Hand-over note: camera crane vehicle

I visited a grip and rigging company that builds and repairs most of its own field equipment. They need a ride-on off-road camera crane vehicle with a stabilised remote head. It replaces laid track and a separate crane on beaches, fields and forest roads. They will take five a year.

**Shots**
- Camera package up to 35 kg, 24 V, 90 W, HD-SDI video, 3/8-16 UNC screws.
- Reach at least 2.0 m from the crane's pan axis to the head's.
- Parked: lens from 0.5 to 2.0 m above ground, arm able to go right round, one grip to swing it.
- Driving: lens at 0.6 to 0.8 m, up to 12 km/h, with the picture free of ground shake.
- Head: endless pan, tilt from 70° up to straight down, roll 45° each way, 150°/s.
- Other heads must fit: keyed flat Mitchell base, hollow M62 x 1.5 stud, 10 mm key 62 mm off centre.

**Vehicle**
- 60 km/h with crane and rigging off. Refuelled from cans.
- Sets off up a 1-in-5 slope on wet grass; at least 100 mm of wheel travel.
- At most 950 kg without crew.
- Passes a 1.3 m gate up to chest height; 1.7 m wide above that.
- Stands on a 4.0 m trailer bed with the arm off. No piece of the arm longer than 1.7 m.
- Driver, seated operator and a standing rider, 900 N each, and 900 N of kit in front.
- Lamps, mirrors and a number plate for road crossings.

**Equipment**
- Their accessories clamp to 48.3 mm scaffold tube. They want tube round the deck and an aerial point at least 3 m up.
- Head electrics: 28.8 V, 400 W, four hours.
- Rain, dust and blown sand. Repairs happen on location.

We are a special-vehicle builder with machining, sheet-metal, tube and welding shops. Regular suppliers cover castings, forgings, plastics, rubber, gears, springs, electronics, heat treatment and finishing.

---

**1. Work out what hangs on the arm**

The worst case is a 35 kg camera hung well beyond the arm's end. Head, mount and a 13 kg camera weigh about 57 kg; with 35 kg it is about 78 kg. With counterweight, arm and pedestal, the crane comes to roughly 320 kg, standing high on a narrow vehicle.

**2. Put two axles under the crane**

A four-wheel quad would carry the crane and a 90 kg operator on one rear axle, about 205 kg a wheel. Two axles 680 mm apart, with the pedestal between them, halve that. So it has six wheels.

- The frame is S355 box tube, 40 x 40 mm, with 3 mm walls in the deck rails.
- Each arm pivots in line with its half shaft's joints, so the shaft needs no sliding joint. A camber link above holds the upright.
- The arms turn from 22° down to 10° up: 215 x (sin 22° + sin 10°) = 118 mm behind, and 151 mm in front.
- The deck top is kept at 680 mm. That leaves the rear wheels only about 37 mm of upward travel, my trade for a lower crane.

**3. Drive all six wheels, and limit the speed**

Chains would run open in sand, so enclosed gearboxes and propeller shafts carry the drive. A 499 cc petrol engine, refuelled from cans, drives a variable belt, then 3.2 to 1 and 3.7 to 1.

- Start: 40 N m x 3 x 3.2 x 3.7 / 0.31 m = 4.6 kN, or 3.7 kN after losses. Fully laden, 1,290 kg on 1 in 5 asks 2.5 kN plus about 1.2 kN for soft ground, so steep starts need low range.
- Top speed: 5,800 / (0.8 x 3.2 x 3.7) = 612 rpm, which is about 70 km/h on 620 mm tyres.
- With the crane up I estimate tipping at 0.43 g, so a key position limits it to 14 km/h.

**4. Balance the arm instead of powering it**

At full payload the weight side makes 175 kg x 9.81 x 0.88 m = 1.5 kN m. A powered arm without a counterweight would have to hold a similar moment and put it into the pedestal. A balanced arm needs only a grip's hand.

- The arm is 1,500 mm to the nose and 880 mm to the tail. Equal arms would save 41% of the weight, but the box's handles would sweep 2.1 m round the pedestal instead of 1.5 m.
- The beam is 110 x 150 x 4 mm aluminium tube: 1.5 kN m / 87,000 mm³ = 17 MPa at the pivot. It splits into three over internal spigots.
- It pans on two preloaded taper roller bearings and tilts on two sealed ball bearings. Friction brakes hold 80 and 60 N m.
- Four splayed legs carry the pan unit. They spread the side load over a 500 mm square and leave room for the battery, which a central column would not.

**5. Keep the weights off the driver**

The box passes over the saddle. An index plunger in the fork works in a sector on the beam. One hole pins the arm level for loading. A slot lets it move only from 12° nose down while someone drives. The box's floor then stays 1,095 mm over the saddle, and the tie bar's end 1,072 mm. The tie-down strap hooks into loops on both sides of the box, as a lanyard under its floor would hang 250 mm down toward the driver.

**6. Keep the head hanging plumb**

A motor at the nose would have to hold 78 x 9.81 x 0.703 = 540 N m. Two rods 280 mm above the beam do it without power, and level the weight box too. At 45° the nose rod pulls 540 / (0.28 x cos 45°) = 2.7 kN, plus the nose's own share. It ends on 16 mm pins.

**7. Take out the vertical shake**

Three turning axes can't remove up-and-down motion, so the head rides on a spring with 25 mm each way.

- A spring acting directly at 1.3 Hz would sag 147 mm. A lever of 618 to 190 mm cuts that to 45 mm at the spring.
- The spring's 1,810 N x 190 / 618 = 556 N, which floats 57 kg. The cap screws down 17 mm for the full payload.
- Ripples 1 m apart at 12 km/h come at 3.3 Hz. With half critical damping, about 45% of them gets through.
- Two preloaded rail guides take tipping and pan torque without play.

**8. Use one drive on all three head axes**

At the same diameter, a direct 25 N m motor needs 33 times the active mass of a 0.75 N m one: 8.8 kg against 1.6 kg with a reducer. I choose a 70 mm frameless motor and a hollow 50 to 1 strain wave reducer.

- Continuous: 0.75 x 50 x 0.7 = 26 N m. Peak: 10 A x 0.16 x 50 x 0.7 = 56 N m.
- A 35 kg camera 10 mm out of balance asks 3.4 N m.
- 1,500 rpm gives 180°/s and needs 21 V of the 28.8 V.
- The head hangs on its own crossed roller bearing, so the pan reducer carries only torque.
- Slots trim the camera's height and its fore-and-aft place, but not its sideways one.

**9. Lead power and picture through the joints**

A 60 Ah battery feeds a control case whose stop button cuts the head's power. The leads rise in a slack loop, follow the rod, coil at the nose and enter a sealed plug. A slip ring with an HD-SDI channel makes pan endless. Hollow drives pass the wires through tilt and roll. Engine, lamps and fan have their own 12 V system.

**Making, at five a year**

- Frame, suspension arms, pedestal and weight box: sawn tube and laser-cut plate, welded and powder coated. Pivot holes are reamed in line after welding, so distortion doesn't reach the bushes.
- Head yoke, cradle and fork: milled 6061. Pockets up to 79 mm deep in the legs have 14 mm corners, so a stout cutter reaches the floor.
- Pan unit, isolator post and drive housings: turned, with each motor housing's pilot and stator seat bored in one chucking.
- Fenders and side covers: vacuum-formed HDPE with drafted sides, from one raised tool each.
- Deck and platform: laser-cut 7075 plate. Arch guards: punched, embossed and folded.
- Rigging: plain 48.3 mm aluminium tube in bought clamps. The rear tube is welded into two lugs, which are screwed up under the deck.
- Bought: engine, gearboxes, shafts, hubs, dampers, wheels, bearings, motors, reducers, encoders, batteries, lamps and radio.

**Assembly and service**

1. Weld the frame. Fit the driveline from the rear forward, then the engine and belt.
2. Fit arms, uprights, dampers, brakes and steering.
3. Fit bodywork, decks, battery and rear tube, then the pedestal over the battery. Add wheels, guards and rigging.
4. Build up pan unit, fork, beam, empty weight box, nose and rods.
5. Pin the arm level. Hang the bench-built head, fit the camera, then load the weights.
6. Lay the leads and close the rain cover.

On location, dampers, clamps and tubes change with hand tools; bushes need a press. Each servo board sits behind a screwed cover.

**Check against the brief**

- Payload 35 kg: met by calculation, with extra weights. Stabilising: to be tested, once its firmware is written. Camera interfaces: met, 24 V with 120 W for the 90 W asked, an HD-SDI channel and 3/8-16 UNC screws.
- Reach: met with the arm level, 2.20 m; 1.76 m at 45°. Missed with the lens at 2.0 m, where it is 1.97 m; a nose arm 40 mm longer has to be worked out.
- Lens height parked: met, 0.40 to 2.26 m. Driving: met on level ground, up to 0.89 m; at 0.6 m the cover clears the ground by 0.2 m. As it hangs 1.8 m behind the rear axle, it would strike at the foot of a 1-in-9 rise; a warning to lift it in time has to be worked out.
- Full circle: only with the nose raised about 24° to clear the rigging, and one turn each way for the leads. Missed for lens heights below about 1.8 m. Below 1.35 m the head would hit the front platform itself, so I ask the buyer whether a part circle will do.
- One-grip swing: to be tested. Ground shake: missed by the sum, with 45% of the ripples left; a softer spring, lighter damping and longer stroke have to be worked out, then tested.
- Head travel: met without the cover, 80° up, past straight down, 50° of roll. How far the taped rain cover allows it is to be tested.
- Head speed: met by calculation, 180°/s.
- Mitchell base: met for studs that stand 178 mm out of the head, missed for shorter ones. An open-sided riser with a long stud of its own must give those room for their nut, still to be worked out.
- 12 km/h with the crane: 14 km/h set, but missed on cross slopes; tipping limit to be tested. Full lock (0.32 g) on a 1-in-5 cross slope (0.2 g) would tip it, and cutting the ignition slows it too late. With the pedestal fitted, the limiter must engage by itself and stops must halve the steering lock, for about 0.16 + 0.2 = 0.36 g; both have to be worked out. 60 km/h bare: met by calculation, about 70 km/h.
- Slope: pull isn't shown yet. High range's 3.7 kN only equals what is asked, and low range needs a ratio well above 3.2 to 1, to be settled with the gearbox's supplier; grip to be tested.
- Wheel travel: met, 118 mm at least.
- Mass: estimated 820 to 860 kg, and 62 kg more with the heaviest camera, so up to 922 kg of the 950; to be weighed. The 92 kg of kit in front would then take it over, so I ask the buyer whether that counts.
- Width: met, 1.16 m to chest height with the wheels straight, and 1.51 m above. Length: met, 3.45 m. Longest arm piece: met, 1.54 m.
- 900 N places: one footboard rib alone sees about 71 MPa; all four to be proof loaded.
- Road equipment: fitted; approval to be sought.
- Accessory tube: met, 48.3 mm along both sides of the deck, across it and behind it. Without the rear tube the deck would be open behind; it lies 50 mm below the cushion's top, so the operator's legs pass over it. Aerial point: met, 3.44 m.
- Running time: met by calculation, but only from a new battery. With 21 W for monitor and radio, 28.8 x 60 / 421 = 4.1 h from a new battery, and an ageing one would miss four hours; a larger pack has to be worked out.
- Rain and sand: to be tested.

Weak spots:

- Only crew discipline stops someone drawing the plunger with the driver seated. A trapped key must tie it to bars across saddle and cushion, so nobody sits under a free arm; key and bars have to be worked out.
- With the lens at 0.6 m the beam passes 0.8 m over the middle of the operator's cushion, so the operator sits beside it. At 12° nose down the box's floor is only 1.72 m above the footboards' level, so the arm mustn't swing over a standing rider. A pan pin must keep the arm clear of all three people, with no drive until it is in; their places have to be worked out.
- Above about 6 m/s of wind, and on the road, the box has to be strapped down. That would end the arm's work on a windy beach, so stronger brakes have to be worked out.
- The head has no brakes, so only its balance and the reducers' friction hold it when power is cut; a pin locks only its tilt for transit. Pan and roll need pins too, which aren't designed yet.

The model that follows doesn't have what is still to be worked out; all of it, and the buyer's answers on the circle and the kit, hold up its release.

design.py (build123d, millimetres) builds the pieces and their assembly, and ends with product, the parts list, where each made piece names the folder of its shop programs. Its other words: bodies: what moves as one, the first standing still; joins: how the copies of a body hold; joints: a tree, each at 0 in the pose drawn; stops: copies that meet at the end of a range; loops: pins that close a linkage; couples: gears, screws, belts and cables; rolls: how it runs on the floor; springs: their two ends; cables: drawn only; order: each copy with the way it comes from, and how far; show: about six seconds of the product at work; along: threaded on before the wire is fixed; slings: cloth or cord fast to two bodies; carries: the load of its use; yearly: how many are made in a year; spec: the ratings, loads, sizes and flows of such a product; drives: what moves each axis; tools: tool points with their payload. Part 1 of 7:

FILE: design.py
"""Six-wheel camera quad with a hand-swung jib, a sprung isolator and a three-axis stabilised head.

The vehicle drives toward +y and its rear axle lies at y = 0. Sizes come first, then the pieces, then where each copy goes and in which order.
"""

import functools
import math
from collections import defaultdict
from contextlib import contextmanager

from build123d import *


def sin(degrees):
    return math.sin(math.radians(degrees))


def cos(degrees):
    return math.cos(math.radians(degrees))


def tan(degrees):
    return math.tan(math.radians(degrees))


def circle(diameter, count, start=0):
    return [(diameter / 2 * cos(start + 360 * k / count), diameter / 2 * sin(start + 360 * k / count)) for k in range(count)]


def grid(xs, ys):
    return [(x, y) for x in xs for y in ys]


def pair(size):
    return (-size, size)


# ---- Stock and threads
T2, T3, T5, T6, T8, T10, T13, T16, T19 = 1.9, 3.04, 4.76, 6.35, 7.94, 9.53, 12.7, 15.88, 19.05  # sheet and plate gauges
PITCH = {3: 0.5, 4: 0.7, 5: 0.8, 6: 1, 8: 1.25, 10: 1.5, 12: 1.75, 16: 2, 20: 2.5, 24: 2}  # ISO metric; M24 is fine, the others are coarse
CLEAR = {3: 3.4, 4: 4.5, 5: 5.5, 6: 6.6, 8: 9, 10: 11, 12: 13.5, 16: 17.5}  # clearance holes
PILOT, VENT = 3.9, 4.5  # pilot for a 4.8 tapping screw; vent of a welded tube
PLAY, WELD_PLAY = 0.1, 0.3  # end play of a bushed pivot, between screwed and between welded plates
BEARING_GRIP, TAPER_GRIP = 0.01, 0.05  # interference of a pressed ring of a ball bearing, and of a taper roller bearing
GROMMET_HOLE = 10
BUSH_FLANGE, BUSH_LONG, SHOULDER = 3, 15.8, 16  # flanged bushes and the shoulder screws that run in them

# ---- Wheels
AXLES = {"rear": 0, "middle": 680, "front": 2330}
AXLE_Z, TYRE_D = 310, {"rear": 620, "front": 613}
REAR_TYRE, FRONT_TYRE = (400, 240), (440, 200)  # middle from the centre line, width
RIM_D, RIM_LIP_D, RIM_SHEET, TYRE_LUGS = 305, 335, 4, 14  # 12 inch rims
WHEEL_STUDS = circle(110, 4, 45)

# ---- Frame of welded box tube
TUBE = 40
FRAME_TUBE, HEAVY_TUBE = (TUBE, TUBE, 2, 4), (TUBE, TUBE, 3, 4)  # a rail bears 200 MPa at most when its wheel meets a bump at 3 g
CRUSH_TUBE, CRUSH_HOLE = (15.88, 2.5), 16  # welded in where a bolt clamps across a box tube
RAIL_X, LOW_Z, MID_Z, TOP_Z = 110, 230, 610, 810
TAIL_Y, NOSE_Y = -220, 2800
SHORT_POSTS_Y, TALL_POSTS_Y = (-200, 340, 2540), (1110, 1850, NOSE_Y - TUBE / 2)
RAIL_GAP, RAIL_SIDE, FLOOR_Z = 2 * RAIL_X - TUBE, RAIL_X + TUBE / 2, LOW_Z - TUBE / 2
BEARER_LONG, SHORT_BEARER_LONG, BEARER_BOLT_X, FENDER_SCREW_X = 860, 460, 205, (250, 330)
REAR_BEARERS_Y, FRONT_BEARERS_Y = (TAIL_Y + TUBE / 2, 340, 1060), (2200, 2440, NOSE_Y - TUBE / 2)
OUTRIGGER_LONG, OUTRIGGER_Z, OUTRIGGER_SCREWS = 360, 290, (60, 320)

# ---- Double-link suspension: a wide arm at the half shaft's height, and a camber link above it, carry each upright
PIVOT_X, ARM_LONG, LEG_Y = RAIL_X, {"rear": 215, "front": 275}, 88  # an arm is pivoted in line with both joints of its half shaft
BUMP, DROOP = 10, -22  # 118 mm of travel behind and 151 in front; laden, the rear tyres stand 50 mm under the deck
CHEEK_OUT = LEG_Y - BUSH_FLANGE - WELD_PLAY
CHEEK_IN, LEG_OUT = CHEEK_OUT - T13, LEG_Y + T10
PIVOT_PINS = {-1: (CHEEK_IN, 40), 1: (CHEEK_OUT - T10, 35)}  # behind and ahead: the inner lug's inside, and the pin that spans both lugs
CAMBER_ROOT, CAMBER_TIP = (0, 150), {"rear": (-80, 170), "front": (-95, 165)}  # from the arm's inner and outer pivot
CAMBER_Y = BUSH_FLANGE + PLAY - CHEEK_IN
DAMPER_FOOT, DAMPER_HEAD, DAMPER_EYE = (125, -20), (62, MID_Z - AXLE_Z), 31  # from the arm's pivot; width of an eye
CLEVIS_TUBE, CLEVIS_HIGH, CLEVIS_GAP = (60, 40, 4, 6), 40, 32  # both eyes sit in double shear: 2.4 kN laden, 7.2 kN at a bump
DAMPER_Y = LEG_Y - CLEVIS_TUBE[1] / 2  # between the arm's bushes, which bear 7 MPa laden
SPRING_SEATS, BUMP_FREE = (86, 46), 9  # from the lower and the upper eye; the damper's stroke before it meets its bump rubber
KINGPIN, KINGPIN_LONG, KNUCKLE_REACH, EAR_Z, NOSE_PLATE_BACK = ARM_LONG["front"], 20, 35, 44, 50
CASTER, INCLINATION = 5, 8  # 27 mm of trail, and 11 mm of scrub radius
HUB_X = {axle: long + KNUCKLE_REACH + T10 for axle, long in ARM_LONG.items()}  # the hub's seat, from the arm's pivot
HUB_BOLTS, HUB_PILOT, HUB_FACE, HUB_END, HUB_BACK = grid(pair(40), pair(40)), 76, 50, 58, -12
CALIPER_BOLTS, DISC_D, DISC_THICK, PILOT_END, NUT_SEAT = grid(pair(22), [94]), 210, 4.5, 66, (15, 3.5)

# ---- Driveline
PROP_Z, STUB_D, STUB_END, SLEEVE = 258, 25, 124, 23
GEARBOX_Y, GEARBOX_IN_Z, ENGINE_Y, CRANK_Z, BELT_X = 1300, 520, 1650, 450, -195
CASE_BOLTS, ENGINE_MOUNTS, MOUNT_HIGH = grid(pair(40), pair(55)), grid(pair(62), pair(110)), 30
DRIVE_PULLEY, DRIVEN_PULLEY, BELT_WIDE, BELT_THICK = 110, 190, 30, 13
GEARBOX_RATIO, FINAL_RATIO = 3.2, 3.7  # the belt shifts from 3 to 0.8: 3.7 kN of pull at the start, and 70 km/h at 5800 rpm for the bare quad
# With the jib up it tips at 0.43 g, so the key's second position then limits it to 14 km/h, which is 0.32 g at full lock.
GEARBOX_BOSS, ENGINE_BOSS, BOSS_END = 70, 90, -135
ENGINE_PLATE_Y = (1200, 1800)
STAY_X, STAY_ENGINE, STAY_GEARBOX = 100, (-128, 485), (65, 505)  # two stays keep the belt's centres

# ---- Steering
STEER_POSE, STEER_LOCK = 22, 28  # at the handlebar
COLUMN_FOOT, RAKE, COLUMN_LONG, COLUMN_D = (0, 2256, 440), 34, 800, 25
FOOT_BEARING, FOOT_PLATE = 42, 40  # along the column; 200 N m on the handlebar put 240 MPa in the tube
COLUMN_TUBE, BENT_WALL, TUBE_BEND = (COLUMN_D, 3), 2, 60
PITMAN_BALL, STEERING_BALL, BALL_NECK = (24, -76), (-13, -95, 80), 22  # toe changes by 0.6 degrees over 25 mm of bump
PILLOW_HIGH, PILLOW_BOLTS = 36.5, grid(pair(52.5), [0])  # UCP 205
STOP_PIN_D, STOP_PIN_R, STOP_TONGUE = 20, 72, 26  # 95 MPa with 200 N m on the handlebar
BAR_D, BAR_HALF, BAR_RISE, BAR_SWEEP = 22, 380, 70, 30

# ---- Bodywork
SIDE_COVER_Y, SIDE_COVER_HALF, SIDE_COVER_SCREWS_Y, PANEL_WALL = 1480, (345, 308), (1200, 1760), 3
FENDER_X, FENDER_Y, FENDER_HALF, FENDER_HIGH = 305, 2240, (165, 370), 145
FOOT_RIB, FOOT_RIB_X, FOOT_RIB_GAP = (30, 30, 2.5, 3), 110, 5  # they carry a standing rider from outrigger to outrigger
FOOTBOARD_X, FOOTBOARD_WIDE, MUDGUARD_Y, MUDGUARD_TOP, SHEET_BEND = 140, 360, 1895, 665, 4
SEAT_BOLTS_Y, TANK_Y, FUSE_BOX_Y, STARTER_Y, RADIATOR_Y = (1200, 1500), 1720, 2500, 2590, 2700
BOSS, BOBBIN, TAB = (18, 14), (20, 15), 3  # silencer and radiator hang on rubber bobbins, which screw into welded bosses
SILENCER_Y, SILENCER_Z, SILENCER_MOUNTS, RADIATOR_MOUNT_Y = 340, 515, grid(pair(70), (0, 190)), 36
TAIL_PIPE, TAIL_PIPE_BEND, TAIL_PIPE_LINE = (38, 2), 75, [(70, 515, 0), (-90, 515, 0), (-190, 335, 0), (-340, 315, 0)]  # y and z
RACK_D, RACK_X, RACK_Y = 20, 420, (1975, 2830)

# ---- Decks, guards and tail
DECK_UNDER = MID_Z + 1.5 * TUBE
DECK_Z, DECK_HALF, DECK_Y = DECK_UNDER + T10, 480, (-290, 1085)
GUARD_X, GUARD_KNEE, GUARD_HEM, GUARD_Y, GUARD_CORNER = 550, 610, 305, (-290, 1120), (190, 100)
GUARD_SCREWS = grid([455], (-150, 340, 1040))
TREAD, TREAD_PITCH, TREAD_COUNT, TREAD_SLANT = (36, 10, 1.5), (72, 48), (19, 5), 30  # length, width and height of a rib
PLATFORM_Z, PLATFORM_HALF, PLATFORM_Y, STANDOFF_X, STANDOFF_D = 950, 470, (1980, 2860), 370, 22
TAIL_PANEL_HALF, TAIL_PANEL_Z, TAIL_SCREW_X, TAIL_PANEL_SCREW_Z = 250, (370, 668), 230, 379
LAMP_AT, LAMP_SCREWS = (216, 552), grid([0], pair(55))
PLATE_LAMP_Z, PLATE_LAMP_SCREWS = 612, grid(pair(28), [0])
NUMBER_PLATE, NUMBER_Z, NUMBER_SCREWS, SPEED_DISC, SPEED_DISC_HOLE = (250, 180), 505, grid(pair(110), pair(72)), 95, 15
BUMPER_AT, BUMPER_D, BUMPER_LONG, STRUT_D, STRUT_LUG = (-420, 262), 30, 680, 25, 26
BUMPER_TUBE, STRUT_TUBE, STRUT_SLEEVE = (BUMPER_D, 3), (STRUT_D, 2.5), (32, 40)
UPPER_STRUT, LOWER_STRUT, FOOT_SCREWS = (162, -262), (210, 430), grid(pair(25), [0])  # x, and y or z of its foot
CUSHION, CUSHION_SCREWS = (265, -280, -20, 70), grid(pair(110), [-130])

# ---- Rigging of 48.3 mm scaffold tube
RIG_TUBE, COUPLER_SPAN, SOCKET_SCREWS, SOCKET_FLOOR, SOCKET_FLANGE = (48.3, 4), 56, grid(pair(38), pair(38)), 8, 12
UPRIGHT_X, UPRIGHTS_Y, UPRIGHT_LONG = 425, (-235, 640), {"Rear upright": 485, "Middle upright": 545, "Front upright": 470}
SIDE_RAIL_Z, SIDE_RAIL_LONG, CROSS_TUBE_Y, CROSS_TUBE_Z, CROSS_TUBE_LONG = 995, 1010, 500, 1105, 950
GANTRY_FOOT, GANTRY_X, GANTRY_LOW, GANTRY_HIGH, GANTRY_LONG = (370, 2800), (-525, 435), 1065, 1730, 980
GANTRY_LOW_LONG, GANTRY_BAR_LONG, MAST_X, MAST_FROM, MAST_LONG = 1160, 1510, 525, 1395, 2050
REAR_TUBE, REAR_LUG_X, REAR_LUG_WIDE, REAR_LUG_SCREWS_Y = (-330, 675), 300, 25, (-272, -240)  # y and z of the tube, which lies behind the deck's edge and under the operator's thighs
MONITOR_Y, RATCHET_X, RATCHET_DROP = 60, 600, 155
BATTERY_HALF, BATTERY_HIGH, BATTERY_SCREWS = (125, 105), 300, grid(pair(140), [0])
CONTROL_AT, CONTROL_HALF, CONTROL_HIGH, CONTROL_SCREWS = (-375, 215), (62, 225), 240, grid([0], pair(240))

# ---- Pedestal and pan unit
PEDESTAL_Y, PEDESTAL_HALF, PEDESTAL_HEAD, PEDESTAL_Z, PEDESTAL_TOP_HALF = 280, 250, 58, 1322, 95
SLEEPER, SLEEPER_LONG = (80, 60, 3, 6), 600
PAN_POSE, PAN_BASE_Z, PAN_RING_Z, PAN_RING_D, PAN_BASE_SCREWS = 6, PEDESTAL_Z + T13, 1430, 220, circle(70, 4)
HUB_D, HUB_FLANGE_D, HUB_FLANGE, BLOCK_Z, BLOCK_HIGH, BLOCK_HALF = 162, 184, 7, 1510, 135, (62.5, 60)
TAPER, TAPER_Z, POST_STEM, PAN_SHIM = (50, 90, 21.75), (1443, 1483), (40, 60), 1  # two bearings 30210, back to back
PAN_BRAKE_R, PAN_BRAKE_AT, PAN_SHOE_HIGH, PAN_TOE, PAN_HEEL = 98, (-20, 160), 13, 86, (105, 109)  # radii; the brake holds 80 N m
BLOCK_SCREWS, UPRIGHT_SCREWS, UPRIGHT_DOWELS = grid(pair(44), pair(44)), grid(pair(20), (75, 115)), grid(pair(20), [25])

# ---- Jib
TILT_Z, TILT_POSE, TILT_LIMIT, NOSE_ARM, TAIL_ARM, ROD_ABOVE = 1815, 20.5, 45, 1500, 880, 280
UPRIGHT_THICK, TILT_BEARING, AXLE_D = 25, (30, 55, 13), 36
BRAKE_RING, BRAKE_LINING, BRAKE_SCREW = 120, 2.5, 48  # the brake holds 60 N m, twice what the trim error and a breeze ask
BRAKE_DOWELS = grid(pair(BRAKE_SCREW), [0])
LOCK_R, LOCK_ANGLE, LOCK_PIN, LOCK_THREAD, LOCK_TRAVEL = 125, 22, 16, 24, 8  # with the box empty, 950 N m put 7.6 kN on the tilt lock's pin
DRIVING_TILT = (12, TILT_LIMIT + 1)  # nose down; at 12 degrees the box's floor is 1095 over the saddle, and 100 over a helmet
BEAM_TUBE, FLUTE = (110, 150, 4, 8), (60, 5, 1)  # a flute's height over the beam's axis, its width and its depth
SPIGOT_TUBE, SPIGOT_PLAY, SPIGOT_HALF, SPLICE_SCREWS = (104, 144, 11, 12), 0.2, 130, (35, 100)
SPLICES, CHEEK_LONG, CHEEK_R = {-1: 300, 1: 230}, 130, 70  # from the tilt pivot, toward the nose and the tail
POST_OUT = BEAM_TUBE[0] / 2 - T10 - BUSH_FLANGE - PLAY
POST_IN = POST_OUT - T13
ROD_TUBE, ROD_EYE, ROD_PLUG_AT, ROD_PLUG_HEAD, ROD_PIN = (36, 3), 21, 48, 8, 16
ROD_CLAMP_AT, ROD_KNOBS, GUIDE_AT, GUIDE_LONG = 1300, (25, 105), 1290, 240
BUFFER = (20, 15)
BOX_FRONT, BOX_DEEP, BOX_HALF, BOX_Z, BOX_SCREWS_Z = 175, 230, 190, (32, 537), (60, 130, 200, 270)  # from the tail pivot
WEIGHT, WEIGHT_X, TIE_BAR_D, SPINE_HALF = (320, 195), -22, 16, 50
STACK = [T19] * 12 + [T10] * 2  # four more weights and a trim weight balance the 35 kg payload
HANDLE_D, HANDLE_REACH, KEEPER_Z = 20, 150, (110, 440)

# ---- Nose and isolator: y runs forward from the nose pivot
NOSE_TOP, NOSE_THICK, NOSE_FROM, NOSE_TO, NOSE_HALF = 70, 32, 95, 825, 125
NOSE_UNDER = NOSE_TOP - NOSE_THICK
NOSE_SCREWS_Y, HEAD_Y, TOWER_Y, RADIO_AT = (125, 190, 315, 365), 703, 275, (-16, 165)
TRAVEL, END_CUSHION, HOUSING_UNDER, HOUSING_SCREWS = 25, (12, 30, 6), -25, [*grid(pair(74), [0]), *grid(pair(50), pair(56))]
RING_NUT_D, RING_NUT_LOCKS, WELL_D = 116, circle(72, 2, 45), 128
POST_D, POST_FLAT, RAIL, RAIL_SCREWS, RAIL_SINK = 89, 42.5, (23, 18, 140), grid((-60, 0, 60), [0]), 9  # the post's two profile rails: width, height and length
CARRIAGE, CARRIAGE_SCREWS, CARRIAGE_Z, RAIL_Z = (48, 33, 83), grid(pair(17.5), pair(17.5)), -17, -19  # together they bear 640 N m; the full payload asks 170 at 0.43 g
LEVER_PIVOT, LEVER_X, LEVER_TIE_Y = (85, -68), POST_OUT + BUSH_FLANGE + PLAY, 470
CROSS_PIN_D, DASHPOT_HEAD, DASHPOT_EYE, COLLAR_WIDE = 12, (365, 8), 12, 12
DISC_TOP, LOWER_DISC_D, MITCHELL_D, POST_TOP, POST_SCREWS, MITCHELL_KEY = -90, 440, 275, 52, circle(75, 8, 22.5), 62
LINK_TOP, LINK_PIN_Z, LINK_LONG, LINK_ANGLES = (116, -39), -77, 86, (45, 135, 225, 315)
TOWER_D, TOWER_SUNK, TOWER_LONG, CAP_LONG, CAP_CROWN = 56, 6, 100, 112, 18
SPRING_D, SPRING_WIRE, SPRING_COILS, SPRING_FITTED, SPRING_FREE = 44, 7, 12, 142, 187  # 1810 N as fitted, which the lever turns into 57 kg; 17 mm more carries the full payload
THRUST, THRUST_SUNK = (30, 47, 11), 3
CAP_CEILING = SPRING_FITTED + THRUST[2] - THRUST_SUNK  # above the spring's seat
STUD_D, STUD_BORE, STUD_PITCH, STUD_LONG, RING_NUT_HIGH, HEAD_BASE_D = 62, 54, 1.5, 190, 12, 270  # Mitchell flat base with a hollow stud

# ---- Head: from a point of the pan axis between the tilt and roll axes; the camera looks toward -y
HEAD_POSE, YOKE_TOP, BRIDGE_UNDER, SHOULDER_Z, LEG_END = -6, 485, 395, 305, -185
YOKE_HALF, YOKE_INSIDE, YOKE_DEEP, BRIDGE_HALF, OPENING_HALF, WALL, WEB = 334, 249, 70, 229, 169, 6, 4
LEG_THICK, LEG_CAP = YOKE_HALF - YOKE_INSIDE - T2, 14
LEG_SCREWS, LEG_DOWELS, LEG_CABLE = grid((24, 62), pair(44)), grid([43], pair(44)), grid([43], pair(20))  # outward from the inner face, and along y
PAN_SEAT, ROLL_SEAT, LENS_Z = YOKE_TOP - 8, 199, 25
PAN_BEARING, PAN_BEARING_SEAT, PAN_SEAT_SCREWS = (80, 165, 22), 9, circle(114, 12, 15)  # it bears 3150 N m, and the full payload asks 290 for each g sideways
PAN_INNER_SCREWS, PAN_OUTER_SCREWS, PAN_OUTER_SINK = circle(97, 10, 18), circle(148, 10), 5.4
TILT_AXIS_Z, ROLL_AXIS_Z, CRADLE_AHEAD = -32, LENS_Z, 18  # each axis runs through the centre of mass of what it turns
CRADLE_TRIM, TRAY_TRIM = (-30, 14), pair(20)  # slots balance a camera of 8 to 35 kg in height
ARM_THICK, CROSS_Y, CROSS_Z, CROSS_SCREWS = 16, (50, 150), (-275, -215), grid((66, 134), (-260, -230))
ROLL_POST_HALF, FOOT_BOLTS, POST_BOLTS = 58, grid(pair(40), (72, 128)), grid(pair(36), (220, 262))
TRAY_Z, TRAY_HALF, TRAY_FRONT, TRAY_SCREWS_X, CAMERA_SCREWS_Y = (-85, -60), 60, -150, (-44, 0, 44), (-80, -10)
LOCK_PIN_D, LOCK_PIN_R = 8.2, 70  # holes for a transit pin, which is out while the head works

# ---- Servo drive, the same on all three head axes: z = 0 is the reducer's seat, and its output looks along +z
REDUCER_BODY, REDUCER_FLANGE, REDUCER_SCREWS, RATIO = 74, 95, circle(84, 12, 15), 50
OUTPUT_Z, OUTPUT_D, OUTPUT_SCREWS, OUTPUT_PILOT, OUTPUT_GRIP = 19, 62, circle(46, 8, 22.5), 2, 11
INPUT_Z, INPUT_D, INPUT_SCREWS = -31.5, 34, circle(27.5, 6)
SEAT_WALL, MOTOR_D, STACK_Z, HOUSING_D, HOUSING_END, CABLE_TUBE_D, CABLE_TUBE_BORE = 8, 70, (-48, -38), 92, -62, 17, 11
TUBE_BEARING, TUBE_BEARING_Z = (15, 24, 5), HOUSING_END + 1
READER_SCREWS, SLIP_RING_SCREWS = grid([37.6], pair(14)), circle(30, 3)
ARM_OUT = YOKE_INSIDE - OUTPUT_Z + OUTPUT_PILOT
BOARD, BOSS_HIGH = 1.6, 6
SERVO_BOARD, SUPPLY_BOARD, GYRO_BOARD = (96, 56), (96, 56), (60, 44)
BRIDGE_BOARD_AT, LEG_BOARD_Y, POST_BOARD_Y, GYRO_Y = (135, 440), 170, -110, 90
SERVO_PLUGS = {"in": (-28, 21), "onward": (-6, 21), "motor": (26, 21), "hall": (12, -23), "encoder": (29, -23)}
SUPPLY_PLUGS, GYRO_PLUGS = {"in": (-26, 20), "pan": (-26, -20), "tilt": (0, -20)}, {"in": (10, 15.5), "camera": (10, -15.5)}
VOLTS, MOTOR_PEAK_AMPS = 28.8, 10  # rms; at 0.16 N m/A and 70% in the reducer that is 56 N m, and 1500 rpm take 21 V
CAMERA_WATTS = 90
POST_CABLE, TRAY_CABLE = (10, -170), (38, 130)


# ======== Features that many pieces share
X, Y, Z = Vector(1, 0, 0), Vector(0, 1, 0), Vector(0, 0, 1)
BOTH = (-1, 1)
ON = (Align.CENTER, Align.CENTER, Align.MIN)
CUT = Mode.SUBTRACT


def face(origin=(0, 0, 0), z=Z, x=None):
    """A plane through origin that looks along z; its x is the product's x unless that is the way it looks."""
    z = Vector(z).normalized()
    x = Vector(x) if x is not None else Y if abs(z.X) > 0.99 else X
    return Plane(origin, x - z * x.dot(z), z)


def at(origin=(0, 0, 0), z=Z, x=None):
    return Location(face(origin, z, x))


def top(z):
    return Plane.XY.offset(z)


def underside(z=0):
    return face((0, 0, z), -Z)


def rect(x0, x1, y0, y1, r=0):
    return [(x0, y0, r), (x1, y0, r), (x1, y1, r), (x0, y1, r)]


def mirrored(half):
    """A whole outline from its right half."""
    return [*half, *[(-c[0], *c[1:]) for c in reversed(half) if c[0]]]


def outline(corners, plane=Plane.XY):
    """A sketch through corners (x, y), or (x, y, radius) where they are rounded."""
    area = sum(a[0] * b[1] - a[1] * b[0] for a, b in zip(corners, [*corners[1:], corners[0]]))
    with BuildSketch(plane) as sketch:
        Polygon(*[c[:2] for c in (corners if area > 0 else corners[::-1])], align=None)
        for radius in sorted({c[2] for c in corners if len(c) > 2 and c[2]}):
            spots = [Vector(*c[:2]) for c in corners if c[2:] == (radius,)]
            fillet([v for v in sketch.vertices() if any((Vector(v) - s).length < 1e-6 for s in spots)], radius)
    return sketch.sketch


def slab(corners, thick, plane=Plane.XY, mode=Mode.ADD):
    extrude(outline(corners, plane), thick, dir=plane.z_dir, mode=mode)


def pocket(corners, depth, plane):
    slab(corners, -depth, plane, CUT)


def block(x0, x1, y0, y1, z0, z1, r=0, mode=Mode.ADD):
    slab(rect(x0, x1, y0, y1, r), z1 - z0, top(z0), mode)


def turned(profile, plane=Plane.XY, mode=Mode.ADD):
    """A body of revolution about the plane's normal, from (diameter, height) corners."""
    section = outline([(c[0] / 2, *c[1:]) for c in profile], Plane(plane.origin, plane.x_dir, -plane.y_dir))
    revolve(section, Axis(plane.origin, plane.z_dir), mode=mode)


def bar(diameter, start, end, mode=Mode.ADD):
    way = Vector(end) - Vector(start)
    with Locations(at(start, way)):
        Cylinder(diameter / 2, way.length, align=ON, mode=mode)


def ball(diameter, centre, mode=Mode.ADD):
    with Locations(centre):
        Sphere(diameter / 2, mode=mode)


def studs(diameter, spots, height, plane=Plane.XY):
    with Locations(*[Location(plane) * Pos(*s) for s in spots]):
        Cylinder(diameter / 2, height, align=ON)


def holes(diameter, spots, plane=None, depth=None):
    """Holes into the face on that plane, or right through."""
    plane = plane or Plane.XY
    with Locations(*[Location(plane) * Pos(*s, -depth / 2 if depth else 0) for s in spots]):
        Cylinder(diameter / 2, depth or 3000, mode=CUT)


def drilled(diameter, spots, plane, depth):
    """Blind holes that end in the drill's point."""
    holes(diameter, spots, plane, depth)
    with Locations(*[Location(plane) * Pos(*s, -depth) * Rot(180, 0, 0) for s in spots]):
        Cone(diameter / 2, 0, 0.3 * diameter, align=ON, mode=CUT)


def tapped(size, spots, plane, depth):
    """Blind threads, with the core hole that the tap needs below them."""
    holes(size, spots, plane, depth)
    holes(round(size - PITCH[size], 1), spots, plane, depth + 2 * PITCH[size])


def countersunk(size, spots, plane):
    holes(CLEAR[size], spots, plane)
    deep = (2.25 * size - CLEAR[size]) / 2
    with Locations(*[Location(plane) * Pos(*s, -deep) for s in spots]):
        Cone(CLEAR[size] / 2, 2.25 * size / 2, deep, align=ON, mode=CUT)


def slots(width, travel, spots, plane=None, depth=None, angle=0):
    plane = plane or Plane.XY
    with BuildSketch(plane) as sketch:
        with Locations(*spots):
            SlotCenterToCenter(travel, width, rotation=angle)
    extrude(sketch.sketch, -(depth or 1000), both=not depth, mode=CUT)


def sawn(section, length, mitres=(0, 0)):
    """A length of stock along z from 0: (width, height, wall, corner) box tube or (diameter, wall) tube. A mitre leans the cut along x."""
    wide = section[0]
    with BuildSketch(top(-wide)) as sketch:
        if len(section) == 4:
            _, high, wall, corner = section
            RectangleRounded(wide, high, corner)
            RectangleRounded(wide - 2 * wall, high - 2 * wall, corner - wall, mode=CUT)
        else:
            Circle(wide / 2)
            Circle(wide / 2 - section[1], mode=CUT)
    extrude(sketch.sketch, length + 2 * wide)
    for z, mitre, keep in ((0, mitres[0], Keep.TOP), (length, mitres[1], Keep.BOTTOM)):
        split(bisect_by=face((0, 0, z), (-sin(mitre), 0, cos(mitre))), keep=keep)


def bent(diameter, wall, points, radius):
    """Tube bent through points, at one centre-line radius."""
    with BuildLine() as line:
        FilletPolyline(*points, radius=radius)
    with BuildSketch(face(points[0], Vector(points[1]) - Vector(points[0]))) as sketch:
        Circle(diameter / 2)
        if wall:
            Circle(diameter / 2 - wall, mode=CUT)
    sweep(sketch.sketch, line.wire())


def folded(points, thick, radius, width, plane=Plane.XY):
    """Sheet folded along a line of (x, y) corners, with its thickness on the line's left, and its width along the plane's normal."""
    corners = [Vector(*p) for p in points]
    ways = [(b - a).normalized() for a, b in zip(corners, corners[1:])]
    lefts = [Z.cross(w) for w in ways]
    near, far = [(*points[0], 0)], [(*tuple(corners[0] + lefts[0] * thick)[:2], 0)]
    for k in range(1, len(points) - 1):
        inside = ways[k - 1].cross(ways[k]).Z < 0
        shift = (lefts[k - 1] + lefts[k]) * (thick / (1 + lefts[k - 1].dot(lefts[k])))
        near.append((*points[k], radius if inside else radius + thick))
        far.append((*tuple(corners[k] + shift)[:2], radius + thick if inside else radius))
    slab([*near, (*points[-1], 0), (*tuple(corners[-1] + lefts[-1] * thick)[:2], 0), *far[::-1]], width, plane)


def lofted(rows, plane=Plane.XY, ruled=False, mode=Mode.ADD):
    """A body through rounded rectangles: rows of (height, x0, x1, y0, y1, corner)."""
    loft([outline(rect(*row[1:]), plane.offset(row[0])) for row in rows], ruled=ruled, mode=mode)


# ======== The list of pieces
PIECES = {}
STEEL, MILD_STEEL, SHAFT_STEEL, STAINLESS = "structural steel S355", "mild steel S235", "alloy steel 42CrMo4", "stainless steel 304"
ALU, ALU_HARD, ALU_SHEET, ACETAL = "aluminium 6061-T6", "aluminium 7075-T6", "aluminium 5052-H32", "acetal (POM)"
BLACK, ANODISED, BRIGHT, GREEN = "black paint", "#1b1c1f anodised", "aluminium", "#16261f plastic"


def made(name, material, finish, **more):
    """Lists the piece that a function builds as made in the shop."""
    def listed(make):
        PIECES[name] = {"folder": make.__name__.removeprefix("make_"), "material": material, "finish": finish, **more}
        return functools.cache(make)
    return listed


def bought(name, sold_as, material, finish, grams, **more):
    """Lists the piece that a function builds as bought."""
    def listed(make):
        PIECES[name] = {"bought": sold_as, "material": material, "finish": finish, "grams": grams, **more}
        return functools.cache(make)
    return listed


def threads(size, spots, plane, depth, male=False, pitch=None):
    """Threads that run from spots on a plane down into it."""
    return [{"male": male, "d": size, "pitch": pitch or PITCH[size], "from": list(plane.from_local_coords((*s, 0))),
             "to": list(plane.from_local_coords((*s, -depth)))} for s in spots]


CENTRE = [(0, 0)]

# ======== Standard fasteners; a screw that has no lock nut or jam nut goes in with medium thread locker
CAP_HEAD = {3: (5.5, 2.5), 4: (7, 3), 5: (8.5, 4), 6: (10, 5), 8: (13, 6), 10: (16, 8), 12: (18, 10), 16: (24, 14)}  # ISO 4762: head, key
BUTTON_HEAD = {3: (5.7, 1.65, 2), 4: (7.6, 2.2, 2.5), 5: (9.5, 2.75, 3), 6: (10.5, 3.3, 4), 8: (14, 4.4, 5), 10: (17.5, 5.5, 6)}  # ISO 7380: head, height, key
SUNK_KEY = {3: 2, 4: 2.5, 5: 3, 6: 4, 8: 5, 10: 6}  # ISO 10642
NUT = {6: (10, 7), 8: (13, 9.5), 10: (16, 11.4), 12: (18, 14.9), 16: (24, 19.1)}  # ISO 7040 and 4032: across flats, height
SHOULDER_SCREW = {8: (13, 5.5, 4, 6, 11), 12: (18, 9, 6, 10, 16), 16: (24, 11, 8, 12, 18)}  # ISO 7379: head, height, key, thread, its length


def hexagon(flats, z0, z1, mode=Mode.ADD):
    slab(circle(flats / cos(30), 6), z1 - z0, top(z0), mode)


@functools.cache
def make_cap_screw(size, length):
    head, key = CAP_HEAD[size]
    with BuildPart() as p:
        turned([(0, -length), (size, -length), (size, 0), (head, 0), (head, size), (0, size)])
        hexagon(key, 0.45 * size, size, CUT)
    return p.part


@functools.cache
def make_button_screw(size, length):
    head, high, key = BUTTON_HEAD[size]
    with BuildPart() as p:
        turned([(0, -length), (size, -length), (size, 0), (head, 0), (head, 0.3 * high), (0.55 * head, high), (0, high)])
        hexagon(key, 0.3 * high, high, CUT)
    return p.part


@functools.cache
def make_sunk_screw(size, length):
    with BuildPart() as p:
        turned([(0, -length), (size, -length), (size, -0.62 * size), (2.24 * size, 0), (0, 0)])
        hexagon(SUNK_KEY[size], -0.5 * size, 0, CUT)
    return p.part


@functools.cache
def make_set_screw(size, length):
    with BuildPart() as p:
        turned([(0, -length), (0.76 * size, -length), (size, 0.12 * size - length), (size, 0), (0, 0)])
        hexagon(size / 2, -0.6 * size, 0, CUT)
    return p.part


@functools.cache
def make_tapping_screw(size, length):
    with BuildPart() as p:
        turned([(0, -length), (size, -length), (size, 0), (2 * size, 0), (2 * size, 0.4 * size), (1.4 * size, 0.7 * size), (0, 0.7 * size)])
        for x, y in ((0.5 * size, 0.4), (0.4, 0.5 * size)):
            block(-x, x, -y, y, 0.3 * size, size, mode=CUT)
    return p.part


@functools.cache
def make_shoulder_screw(size, length):
    head, high, key, thread, tail = SHOULDER_SCREW[size]
    with BuildPart() as p:
        turned([(0, -length - tail), (thread, -length - tail), (thread, -length), (size - 0.04, -length), (size - 0.04, 0), (head, 0), (head, high), (0, high)])
        hexagon(key, 0.4 * high, high, CUT)
    return p.part


@functools.cache
def make_lock_nut(size):
    flats, high = NUT[size]
    with BuildPart() as p:
        hexagon(flats, 0, 0.74 * high)
        Cylinder(0.46 * flats, high, align=ON)
        holes(size, CENTRE)
    return p.part


@functools.cache
def make_thin_nut(size):
    with BuildPart() as p:
        hexagon(NUT[size][0], 0, size / 2)
        holes(size, CENTRE)
    return p.part


@functools.cache
def make_dowel(size, length):
    with BuildPart() as p:
        turned([(0, 0), (size - 1, 0), (size, 1), (size, length - 1), (size - 1, length), (0, length)])
    return p.part


@functools.cache
def make_flanged_bush(bore):
    """Its flange lies on z = 0. It is sold oversize, and presses into a reamed hole of its nominal size."""
    with BuildPart() as p:
        turned([(bore, BUSH_FLANGE - BUSH_LONG), (bore + 6, BUSH_FLANGE - BUSH_LONG), (bore + 6, 0), (bore + 12, 0), (bore + 12, BUSH_FLANGE), (bore, BUSH_FLANGE)])
    return p.part


# ======== Frame
def frame_tube(length, across=(), through=(), section=FRAME_TUBE):
    """Box tube with holes as (diameter, places along it): across, through both x walls; through, through both y walls."""
    with BuildPart() as p:
        sawn(section, length)
        for plane, rows in ((face(z=X), across), (face(z=-Y), through)):
            for diameter, places in rows:
                holes(diameter, grid([0], places), plane)
    return p.part


@made("Lower rail", STEEL, BLACK)
def make_lower_rail():
    start = SHORT_POSTS_Y[0] - TUBE / 2
    return frame_tube(NOSE_Y - start, across=[(PILOT, [y - start for y in SIDE_COVER_SCREWS_Y])])


@made("Deck rail", STEEL, BLACK)
def make_deck_rail():
    return frame_tube(TALL_POSTS_Y[0] - TUBE / 2 - TAIL_Y, section=HEAVY_TUBE)


@made("Front rail", STEEL, BLACK)
def make_front_rail():
    start = TALL_POSTS_Y[1] + TUBE / 2
    return frame_tube(TALL_POSTS_Y[2] - TUBE / 2 - start, through=[(PILOT, [y - start for y in (FUSE_BOX_Y, STARTER_Y)])])


@made("Seat rail", STEEL, BLACK)
def make_seat_rail():
    start = TALL_POSTS_Y[0] - TUBE / 2
    bolts_at = [y - start for y in (*SEAT_BOLTS_Y, TANK_Y)]
    with BuildPart() as p:
        add(frame_tube(NOSE_Y - start, across=[(PILOT, [y - start for y in SIDE_COVER_SCREWS_Y])], through=[(CLEAR[6], bolts_at)]))
        holes(12, grid([0], bolts_at), face((0, TUBE / 2, 0), Y, -X), FRAME_TUBE[2] + 1)  # the screws pass up through these, and bear on the top wall
    return p.part


@made("Short post", STEEL, BLACK)
def make_short_post():
    return frame_tube(MID_Z - LOW_Z - TUBE, through=[(PILOT, [TAIL_PANEL_SCREW_Z - LOW_Z - TUBE / 2])])


@made("Tall post", STEEL, BLACK)
def make_tall_post():
    return frame_tube(TOP_Z - LOW_Z - TUBE, across=[(VENT, [4 * TUBE])])


@made("Column tie", STEEL, BLACK)
def make_column_tie():
    return frame_tube(RAIL_GAP, through=[(CRUSH_HOLE, [RAIL_GAP / 2 + x for x, _ in PILLOW_BOLTS])], section=HEAVY_TUBE)


def crush_tube(length):
    with BuildPart() as p:
        sawn(CRUSH_TUBE, length)
    return p.part


@made("Crush tube", STEEL, BLACK)
def make_crush_tube():
    return crush_tube(TUBE)


@made("Bearer", STEEL, BLACK)
def make_bearer():
    """Under the rear deck its wide holes take crush tubes; under the front platform they are drains."""
    from_middle = lambda xs: [BEARER_LONG / 2 + side * x for x in xs for side in BOTH]
    return frame_tube(BEARER_LONG, across=[(PILOT, from_middle([TAIL_SCREW_X]))], through=[(CRUSH_HOLE, from_middle([BEARER_BOLT_X])), (PILOT, from_middle(FENDER_SCREW_X))])


@made("Pedestal bearer", STEEL, BLACK)
def make_pedestal_bearer():
    return frame_tube(SHORT_BEARER_LONG, through=[(CRUSH_HOLE, [SHORT_BEARER_LONG / 2 + x for x in pair(BEARER_BOLT_X)])])


@made("Outrigger", STEEL, BLACK)
def make_outrigger():
    return frame_tube(OUTRIGGER_LONG, through=[(PILOT, OUTRIGGER_SCREWS)])


@made("Drive plate", STEEL, BLACK)
def make_drive_plate():
    with BuildPart() as p:
        slab(rect(-RAIL_X - 8, RAIL_X + 8, -120, 120, 15), T5)
        holes(CLEAR[10], CASE_BOLTS)
        holes(44, CENTRE)  # drain plug's access
    return p.part


@made("Engine plate", STEEL, BLACK)
def make_engine_plate():
    with BuildPart() as p:
        slab(rect(-RAIL_X - 8, RAIL_X + 8, *ENGINE_PLATE_Y, 15), T5)
        holes(CLEAR[10], [(x, GEARBOX_Y + y) for x, y in CASE_BOLTS])
        holes(CLEAR[8], [(x, ENGINE_Y + y) for x, y in ENGINE_MOUNTS])
        holes(100, grid([0], (ENGINE_Y, (ENGINE_Y + GEARBOX_Y) / 2 - 20)))
    return p.part


@made("Pivot lug", STEEL, BLACK)
def make_pivot_lug():
    foot = LOW_Z + TUBE / 2 - AXLE_Z
    with BuildPart() as p:
        slab(mirrored([(16, foot), (16, 16, 12)]), T10)
        holes(12, CENTRE)
    return p.part


@made("Link post", STEEL, BLACK)
def make_link_post():
    """It carries the arm's rear pivot and the camber link, and ties the two rails together beside the damper."""
    with BuildPart() as p:
        slab(rect(*pair(TUBE / 2), LOW_Z + TUBE / 2 - AXLE_Z, MID_Z - TUBE / 2 - AXLE_Z), T13)
        holes(12, [*CENTRE, CAMBER_ROOT])
    return p.part


@made("Mount boss", STEEL, BLACK)
def make_mount_boss():
    with BuildPart() as p:
        Cylinder(BOSS[0] / 2, BOSS[1], align=ON)
        holes(6, CENTRE)
    return p.part


@made("Damper lug", STEEL, BLACK)
def make_damper_lug():
    root = TUBE / 2 - DAMPER_HEAD[0]
    with BuildPart() as p:
        slab([(root, -16), (16, -16, 12), (16, 16, 12), (root, 16)], T10)
        holes(12, CENTRE)
    return p.part


# ======== Arms, uprights and knuckles
ARM_TUBE_Z = DAMPER_FOOT[1] - CLEVIS_HIGH / 2 - CLEVIS_TUBE[1] / 2


def arm_leg(axle):
    """Its back dips behind the outer eye, where the steering arm swings over it."""
    long, belly, (x, _) = ARM_LONG[axle], ARM_TUBE_Z - CLEVIS_TUBE[1] / 2 - 6, DAMPER_FOOT
    with BuildPart() as p:
        slab([(-22, -22, 20), (45, -22, 30), (x - 38, belly, 12), (x + 38, belly, 12), (long + 21, -21, 19), (long + 21, 20, 19), (long - 16, 20, 19), (long - 62, 0, 30), (x - 20, 6, 30), (24, 22, 20), (-22, 22, 20)], T10)
        holes(18, CENTRE)
        holes(22, [(long, 0)])
        holes(12, [DAMPER_FOOT])
    return p.part


@made("Arm leg", STEEL, BLACK)
def make_arm_leg():
    return arm_leg("rear")


@made("Front arm leg", STEEL, BLACK)
def make_front_arm_leg():
    return arm_leg("front")


@made("Arm tube", STEEL, BLACK)
def make_arm_tube():
    """It takes the wheel's braking torque from leg to leg, at 90 MPa."""
    return frame_tube(2 * LEG_Y, through=[(VENT, [LEG_Y])], section=CLEVIS_TUBE)


def camber_span(axle):
    return Vector(ARM_LONG[axle], 0) + Vector(*CAMBER_TIP[axle]) - Vector(*CAMBER_ROOT)


def camber_link(axle):
    long = camber_span(axle).length
    with BuildPart() as p:
        slab(rect(-19, long + 19, -19, 19, 18), T10)
        holes(22, grid((0, long), [0]))
    return p.part


@made("Rear camber link", STEEL, BLACK)
def make_rear_camber_link():
    return camber_link("rear")


@made("Front camber link", STEEL, BLACK)
def make_front_camber_link():
    return camber_link("front")


@made("Hub cheek", STEEL, BLACK)
def make_hub_cheek():
    with BuildPart() as p:
        slab([(-20, -20, 18), (KNUCKLE_REACH, -40), (KNUCKLE_REACH, 34), (-20, 20, 18)], T13)
        holes(12, CENTRE)
    return p.part


@made("Tall hub cheek", STEEL, BLACK)
def make_tall_hub_cheek():
    x, z = CAMBER_TIP["rear"]
    with BuildPart() as p:
        slab([(-24, -22, 18), (KNUCKLE_REACH, -40), (KNUCKLE_REACH, 34), (-28, 85, 40), (x + 18, z - 20, 40), (x + 18, z + 18, 16), (x - 18, z + 18, 16), (x - 18, z - 45, 40), (-62, 40, 40)], T13)
        holes(12, [*CENTRE, (x, z)])
    return p.part


@made("Kingpin cheek", STEEL, BLACK)
def make_kingpin_cheek():
    with BuildPart() as p:
        slab([(-NOSE_PLATE_BACK, -58), (-30, -58, 10), (17, -17, 15), (17, 17, 15), (-NOSE_PLATE_BACK, 20)], T13)
        holes(12, CENTRE)
    return p.part


@made("Camber horn", STEEL, BLACK)
def make_camber_horn():
    x, z = CAMBER_TIP["front"]
    with BuildPart() as p:
        slab([(-NOSE_PLATE_BACK, -10), (-NOSE_PLATE_BACK, 78), (x + 18, z - 25, 40), (x + 18, z + 18, 16), (x - 18, z + 18, 16), (x - 18, z - 50, 40), (-NOSE_PLATE_BACK - 14, -10, 6)], T13)
        holes(12, [(x, z)])
    return p.part


@made("Damper clevis", STEEL, BLACK)
def make_damper_clevis():
    return frame_tube(CLEVIS_HIGH, through=[(12, [CLEVIS_HIGH / 2])], section=CLEVIS_TUBE)


def hub_seat(half):
    with BuildPart() as p:
        slab(mirrored([*half, (38, 108, 10)]), T10)
        holes(HUB_PILOT + 0.4, CENTRE)
        holes(CLEAR[10], HUB_BOLTS)
        holes(CLEAR[8], CALIPER_BOLTS)
    return p.part


@made("Hub plate", STEEL, BLACK)
def make_hub_plate():
    return hub_seat([(54, -58, 8), (CHEEK_OUT + 4, -46, 6), (CHEEK_OUT + 4, 40, 6), (58, 60, 10)])


@made("Knuckle plate", STEEL, BLACK)
def make_knuckle_plate():
    return hub_seat([(53, -64, 8), (53, 34, 4), (76, 42, 3), (76, 60, 6)])


@made("Arm nose plate", STEEL, BLACK)
def make_arm_nose_plate():
    """The back of a front upright; the half shaft's boot swings in its slot."""
    with BuildPart() as p:
        slab(mirrored([(36, -84, 6), (CHEEK_IN, -58), (CHEEK_IN, 20), (59, 32, 6), (59, 82, 6)]), T10)
        slots(78, 12, [(0, 4)], angle=90)
    return p.part


KINGPIN_EAR_Z = EAR_Z + T13 + BUSH_FLANGE + WELD_PLAY


def ear(face_x, inner_z, end, half, bore):
    """Square to the leaning kingpin, it meets its plate along one edge, and leaves a V for the weld."""
    root = min(((face_x + end * z * sin(INCLINATION)) / cos(INCLINATION) for z in (inner_z, inner_z + T13)), key=abs)
    nose = -math.copysign(half, root)
    with BuildPart() as p:
        slab([(root, -half - 5), (nose, -half, half - 2), (nose, half, half - 2), (root, half + 5)], T13)
        holes(bore, CENTRE)
    return p.part


@made("Kingpin ear", STEEL, BLACK)
def make_kingpin_ear():
    return ear(T10 - NOSE_PLATE_BACK, KINGPIN_EAR_Z, 1, 20, 22)


@made("Lower kingpin ear", STEEL, BLACK)
def make_lower_kingpin_ear():
    return ear(T10 - NOSE_PLATE_BACK, KINGPIN_EAR_Z, -1, 20, 22)


@made("Knuckle ear", STEEL, BLACK)
def make_knuckle_ear():
    return ear(KNUCKLE_REACH, EAR_Z, 1, 18, 12)


@made("Lower knuckle ear", STEEL, BLACK)
def make_lower_knuckle_ear():
    return ear(KNUCKLE_REACH, EAR_Z, -1, 18, 12)


@made("Steering arm", STEEL, BLACK)
def make_steering_arm():
    x, y, _ = STEERING_BALL
    with BuildPart() as p:
        slab([(KNUCKLE_REACH, -51), (KNUCKLE_REACH, -76), (x + 10, y - 14, 9), (x - 14, y - 13, 9), (x - 13, y + 11, 9), (20, -51)], T10)
        holes(10, [(x, y)])
    return p.part


@made("Brake disc", "stainless steel 420", "stainless steel")
def make_brake_disc():
    """Hardened, and ground on both faces."""
    with BuildPart() as p:
        Cylinder(DISC_D / 2, DISC_THICK, align=ON)
        holes(60.5, CENTRE)
        holes(CLEAR[10], WHEEL_STUDS)
        holes(9, circle(DISC_D - 28, 12))
    return p.part


HUB = "bolt-on wheel hub with sealed double-row bearing, 4 studs M10 on 110"


def splined(z0, z1, play=0, mode=Mode.ADD, plane=Plane.XY):
    """Straight-sided spline 6 x 23 x 28, ISO 14."""
    with BuildSketch(plane.offset(z0)) as sketch:
        Circle(11.5 + play)
        for angle in (0, 60, 120):
            Rectangle(27.4 + 2 * play, 6 + 2 * play, rotation=angle)
    extrude(sketch.sketch, z1 - z0, mode=mode)


@bought("Hub bearing", HUB, "bearing steel", "dark grey steel", 1300, threads=threads(10, HUB_BOLTS, underside(), 13))
def make_hub_bearing():
    with BuildPart() as p:
        turned([(0, -8), (HUB_PILOT - 2, -8), (HUB_PILOT, -7), (HUB_PILOT, 38), (0, 38)])
        block(-52, 52, -52, 52, 0, 13, 12)
        holes(50.1, CENTRE)
        holes(10, HUB_BOLTS)
    return p.part


@bought("Hub flange", HUB, "bearing steel", "dark grey steel", 1500, threads=threads(10, WHEEL_STUDS, top(HUB_FACE + 24), 24, male=True))
def make_hub_flange():
    with BuildPart() as p:
        turned([(0, HUB_BACK), (58, HUB_BACK), (58, -8.1), (50, -8.1), (50, 38.1), (64, 38.1), (134, 42), (134, HUB_FACE), (60, HUB_FACE), (60, PILOT_END - 1), (58, PILOT_END), (50, PILOT_END), (50, HUB_END), (0, HUB_END)])
        studs(10, WHEEL_STUDS, 24, top(HUB_FACE))
        splined(HUB_BACK, HUB_END, 0.03, CUT)
    return p.part


@bought("Brake caliper", "hydraulic brake caliper with pads, 30 mm piston", "aluminium", "dark grey paint", 750, threads=threads(8, CALIPER_BOLTS, face(z=-Z, x=-X), 18))
def make_brake_caliper():
    with BuildPart() as p:
        block(-32, 32, 80, 108, 0, 22, 8)
        block(-38, 38, 82, 120, 22, HUB_FACE + 16, 12)
        bar(DISC_D + 4, (0, 0, HUB_FACE - 0.2), (0, 0, HUB_FACE + DISC_THICK + 0.2), CUT)
        holes(8, CALIPER_BOLTS, face(z=-Z, x=-X), 18)
    return p.part


@bought("Axle nut", "flanged axle nut M20, self-locking", "steel", "zinc steel", 75, threads=threads(20, CENTRE, top(20), 20))
def make_axle_nut():
    with BuildPart() as p:
        hexagon(30, 0, 20)
        Cylinder(21, 3, align=ON)
        holes(20, CENTRE)
    return p.part

@bought("Wheel nut", "wheel nut M10 with 60 degree cone seat, class 10", "steel", "zinc steel", 22, threads=threads(10, CENTRE, top(13), 13 + NUT_SEAT[1]))
def make_wheel_nut():
    """z = 0 is the rim's outer face."""
    seat, deep = NUT_SEAT
    with BuildPart() as p:
        hexagon(17, 1.5, 13)
        turned([(0, -deep), (CLEAR[10], -deep), (seat, 0), (16.5, 1.5), (0, 1.5)])
        holes(10, CENTRE)
    return p.part


@bought("Hub cap", "push-in hub cap for a 50 mm bore", "polyethylene", "black plastic", 20)
def make_hub_cap():
    with BuildPart() as p:
        turned([(45, -6), (49, -6), (50, -5), (50, 0), (60, 0), (54, 24, 5), (0, 24), (0, 21.5), (45, 21.5)])
    return p.part


def damper_length(swing):
    x, z = DAMPER_FOOT
    return math.dist((x * cos(swing) - z * sin(swing), x * sin(swing) + z * cos(swing)), DAMPER_HEAD)


DAMPER, DAMPER_LONG, PISTON, DAMPER_TOP = "coil-over damper, 325 mm between eyes, 65 mm stroke, with bump rubber and dual-rate spring 30 and 130 N/mm", damper_length(0), (130, 144), 204


def damper_eye(z):
    bar(28, (0, -DAMPER_EYE / 2, z), (0, DAMPER_EYE / 2, z))
    holes(12, [(0, z)], face(z=-Y))


@bought("Damper body", DAMPER, "steel", "black paint", 750)
def make_damper_body():
    seat, floor = SPRING_SEATS[0], PISTON[0] + damper_length(BUMP) - DAMPER_LONG
    with BuildPart() as p:
        turned([(0, 10), (24, 10), (24, 66), (38, seat - 8), (68, seat - 8), (68, seat), (40, seat), (40, DAMPER_TOP), (12.1, DAMPER_TOP),
                (12.1, PISTON[1] + damper_length(DROOP) - DAMPER_LONG), (32.1, PISTON[1] + damper_length(DROOP) - DAMPER_LONG),
                (32.1, floor), (0, floor)])
        damper_eye(0)
    return p.part


@bought("Damper rod", DAMPER, "steel", "chrome", 400)
def make_damper_rod():
    seat = DAMPER_LONG - SPRING_SEATS[1]
    with BuildPart() as p:
        turned([(0, PISTON[0]), (32, PISTON[0]), (32, PISTON[1]), (12, PISTON[1]), (12, seat - 6), (40, seat - 6), (40, seat), (68, seat), (68, seat + 5), (22, seat + 12), (22, DAMPER_LONG - 10), (0, DAMPER_LONG - 10)])
        damper_eye(DAMPER_LONG)
    return p.part


@bought("Bump rubber", DAMPER, "rubber", "black rubber", 50)
def make_bump_rubber():
    """The spring alone carries 2.1 g at full bump; the rubber is squeezed over the last 12 mm, and takes the rest of 3 g before the stroke ends."""
    low, high = DAMPER_TOP + BUMP_FREE, DAMPER_LONG - SPRING_SEATS[1] - 6
    with BuildPart() as p:
        turned([(12, low), (26, low), (36, low + 14), (36, high), (12, high)])
    return p.part


@bought("Damper spring", DAMPER, "spring steel", "black paint", 1000)
def make_damper_spring():
    low, high, coils, mean, wire = SPRING_SEATS[0], DAMPER_LONG - SPRING_SEATS[1], 8, 54, 11
    with BuildPart() as p:
        with BuildLine():
            coil = Helix((high - low) / coils, high - low, mean / 2, center=(0, 0, low))
        with BuildSketch(face(coil @ 0, coil % 0)):
            Circle(wire / 2)
        sweep(is_frenet=True)
        block(-mean, mean, -mean, mean, low, high, mode=Mode.INTERSECT)  # ground ends
    return p.part


# ======== Wheels: z runs outward from the hub's seat
def wheel_sizes(axle):
    middle, wide = FRONT_TYRE if axle == "front" else REAR_TYRE
    return middle - PIVOT_X - HUB_X[axle], wide / 2, 0.38 * wide


def rim(axle):
    middle, _, bead = wheel_sizes(axle)
    seat, dish, sheet = HUB_FACE + DISC_THICK, HUB_FACE + 24, RIM_SHEET
    with BuildPart() as p:
        turned([(RIM_LIP_D, -bead - sheet), (RIM_LIP_D, -bead), (RIM_D, -bead), (RIM_D, bead), (RIM_LIP_D, bead), (RIM_LIP_D, bead + sheet),
                (RIM_D - 2 * sheet, bead + sheet, 4), (RIM_D - 2 * sheet, -bead - sheet, 4)], top(middle))
        turned([(60.2, seat), (138, seat), (160, dish), (236, dish), (RIM_D - 24, dish - 6), (RIM_D - sheet, dish - 6), (RIM_D - sheet, dish - 6 + sheet),
                (RIM_D - 24, dish - 6 + sheet), (236, dish + sheet), (156, dish + sheet), (134, seat + sheet), (60.2, seat + sheet)])
        holes(CLEAR[10], WHEEL_STUDS)
        with Locations(*[(*stud, seat + sheet - NUT_SEAT[1]) for stud in WHEEL_STUDS]):
            Cone(CLEAR[10] / 2, NUT_SEAT[0] / 2, NUT_SEAT[1], align=ON, mode=CUT)
        holes(24, circle(200, 8, 22.5))
    return p.part


def tyre(axle):
    middle, half, bead = wheel_sizes(axle)
    r, lug = TYRE_D[axle] / 2, 26
    wall = [(RIM_D, bead), (RIM_LIP_D + 4, bead), (370, half - 13), (410, half - 4), (460, half), (510, half - 3), (550, half - 13), (574, half - 30), (586, half - 55)]
    with BuildPart() as p:
        turned([*wall, *[(d, -z) for d, z in reversed(wall)]], top(middle))
        with BuildPart(mode=Mode.PRIVATE) as tread:  # one slanted lug, which wraps over the shoulder
            slab([(-40, -6), (lug - 40, -6), (lug - 2, 0.6 * half), (lug + 6, half + 5), (2, half + 5), (-4, 0.6 * half)], r + 5, face(z=Y, x=-X))
            slab([(r - 76, -8), (r - 76, half + 2), (r - 36, half + 2), (r - 12, half - 16), (r + 2, 0.45 * half), (r + 2, -8)], 100, face((-50, 0, 0), X), Mode.INTERSECT)
            Cylinder(r, 2 * r, mode=Mode.INTERSECT)
        sides = (tread.part, Rot(0, 0, 180 / TYRE_LUGS) * mirror(tread.part, Plane.XY, mode=Mode.PRIVATE))
        add([Pos(0, 0, middle) * Rot(0, 0, 360 * (k + 0.22) / TYRE_LUGS) * one for one in sides for k in range(TYRE_LUGS)])
    return p.part


REAR_WHEEL, FRONT_WHEEL = "quad wheel, steel rim 12 x 7.5 with lugged tyre 24.5 x 9.5-12", "quad wheel, steel rim 12 x 6 with lugged tyre 24 x 8-12"


@bought("Rear rim", REAR_WHEEL, "steel", "#3c4046 paint", 4200)
def make_rear_rim():
    return rim("rear")


@bought("Rear tyre", REAR_WHEEL, "rubber", "black rubber", 9500)
def make_rear_tyre():
    return tyre("rear")


@bought("Front rim", FRONT_WHEEL, "steel", "#5a5f68 paint", 3700)
def make_front_rim():
    return rim("front")


@bought("Front tyre", FRONT_WHEEL, "rubber", "black rubber", 7800)
def make_front_tyre():
    return tyre("front")


# ======== Driveline: bought units
FINAL_DRIVE = "final drive gearbox 3.7 to 1 with constant-velocity half shafts"
# The rear axles drive solid. The front wheels run free, each at its own speed, until the rear ones slip; they are listed as engaged.
FRONT_DRIVE = "on-demand front gearbox 3.7 to 1 with an overrunning roller clutch for each wheel, and constant-velocity half shafts"
GEARBOX = "range gearbox with high, low, reverse and park, electric shift, high 3.2 to 1"
ENGINE = "petrol motor 499 cc, four-stroke single, liquid cooled, 24 kW, 40 N m, ignition with keyed speed limiter"
BELT_DRIVE = "variable belt transmission"
CV_BALL, CV_CUP, CV_BOOT, HALF_SHAFT_D = 44, 60, 66, 22
CASE_THREADS = threads(10, CASE_BOLTS, underside(FLOOR_Z), 18)


def case_foot():
    block(-55, 55, -70, 70, FLOOR_Z, PROP_Z - 10, 12)
    bar(80, (0, -95, PROP_Z), (0, 95, PROP_Z))
    holes(10, CASE_BOLTS, underside(FLOOR_Z), 18)


def through_shaft_room():
    bar(STUB_D + 5.1, (0, -200, PROP_Z), (0, 200, PROP_Z), CUT)
    bar(48.2, (0, -20.1, PROP_Z), (0, 20.1, PROP_Z), CUT)


def through_shaft():
    """A shaft along z with its gear in the middle and a splined stub at each end."""
    turned([(0, -100), (STUB_D + 5, -100), (STUB_D + 5, -20), (48, -20), (48, 20), (STUB_D + 5, 20), (STUB_D + 5, 100), (0, 100)])
    splined(-STUB_END, STUB_END)


def drive_case():
    with BuildPart() as p:
        turned([(0, -66), (70, -66), (84, -44), (146, -34, 12), (146, -5), (154, -5), (154, 5), (146, 5), (146, 34, 12), (84, 44), (70, 66), (0, 66)], face((0, 0, AXLE_Z), X))
        case_foot()
        through_shaft_room()
        bar(36.1, (-70, 0, AXLE_Z), (70, 0, AXLE_Z), CUT)
        bar(55.2, (-12.1, 0, AXLE_Z), (12.1, 0, AXLE_Z), CUT)
    return p.part


@bought("Final drive case", FINAL_DRIVE, "aluminium", "cast aluminium", 3600, threads=CASE_THREADS)
def make_final_drive_case():
    return drive_case()


@bought("Front drive case", FRONT_DRIVE, "aluminium", "cast aluminium", 4800, threads=CASE_THREADS)
def make_front_drive_case():
    return drive_case()


def drive_input():
    with BuildPart() as p:
        through_shaft()
    return p.part


@bought("Final drive input", FINAL_DRIVE, "alloy steel", "steel", 1300)
def make_final_drive_input():
    return drive_input()


@bought("Front drive input", FRONT_DRIVE, "alloy steel", "steel", 1300)
def make_front_drive_input():
    return drive_input()
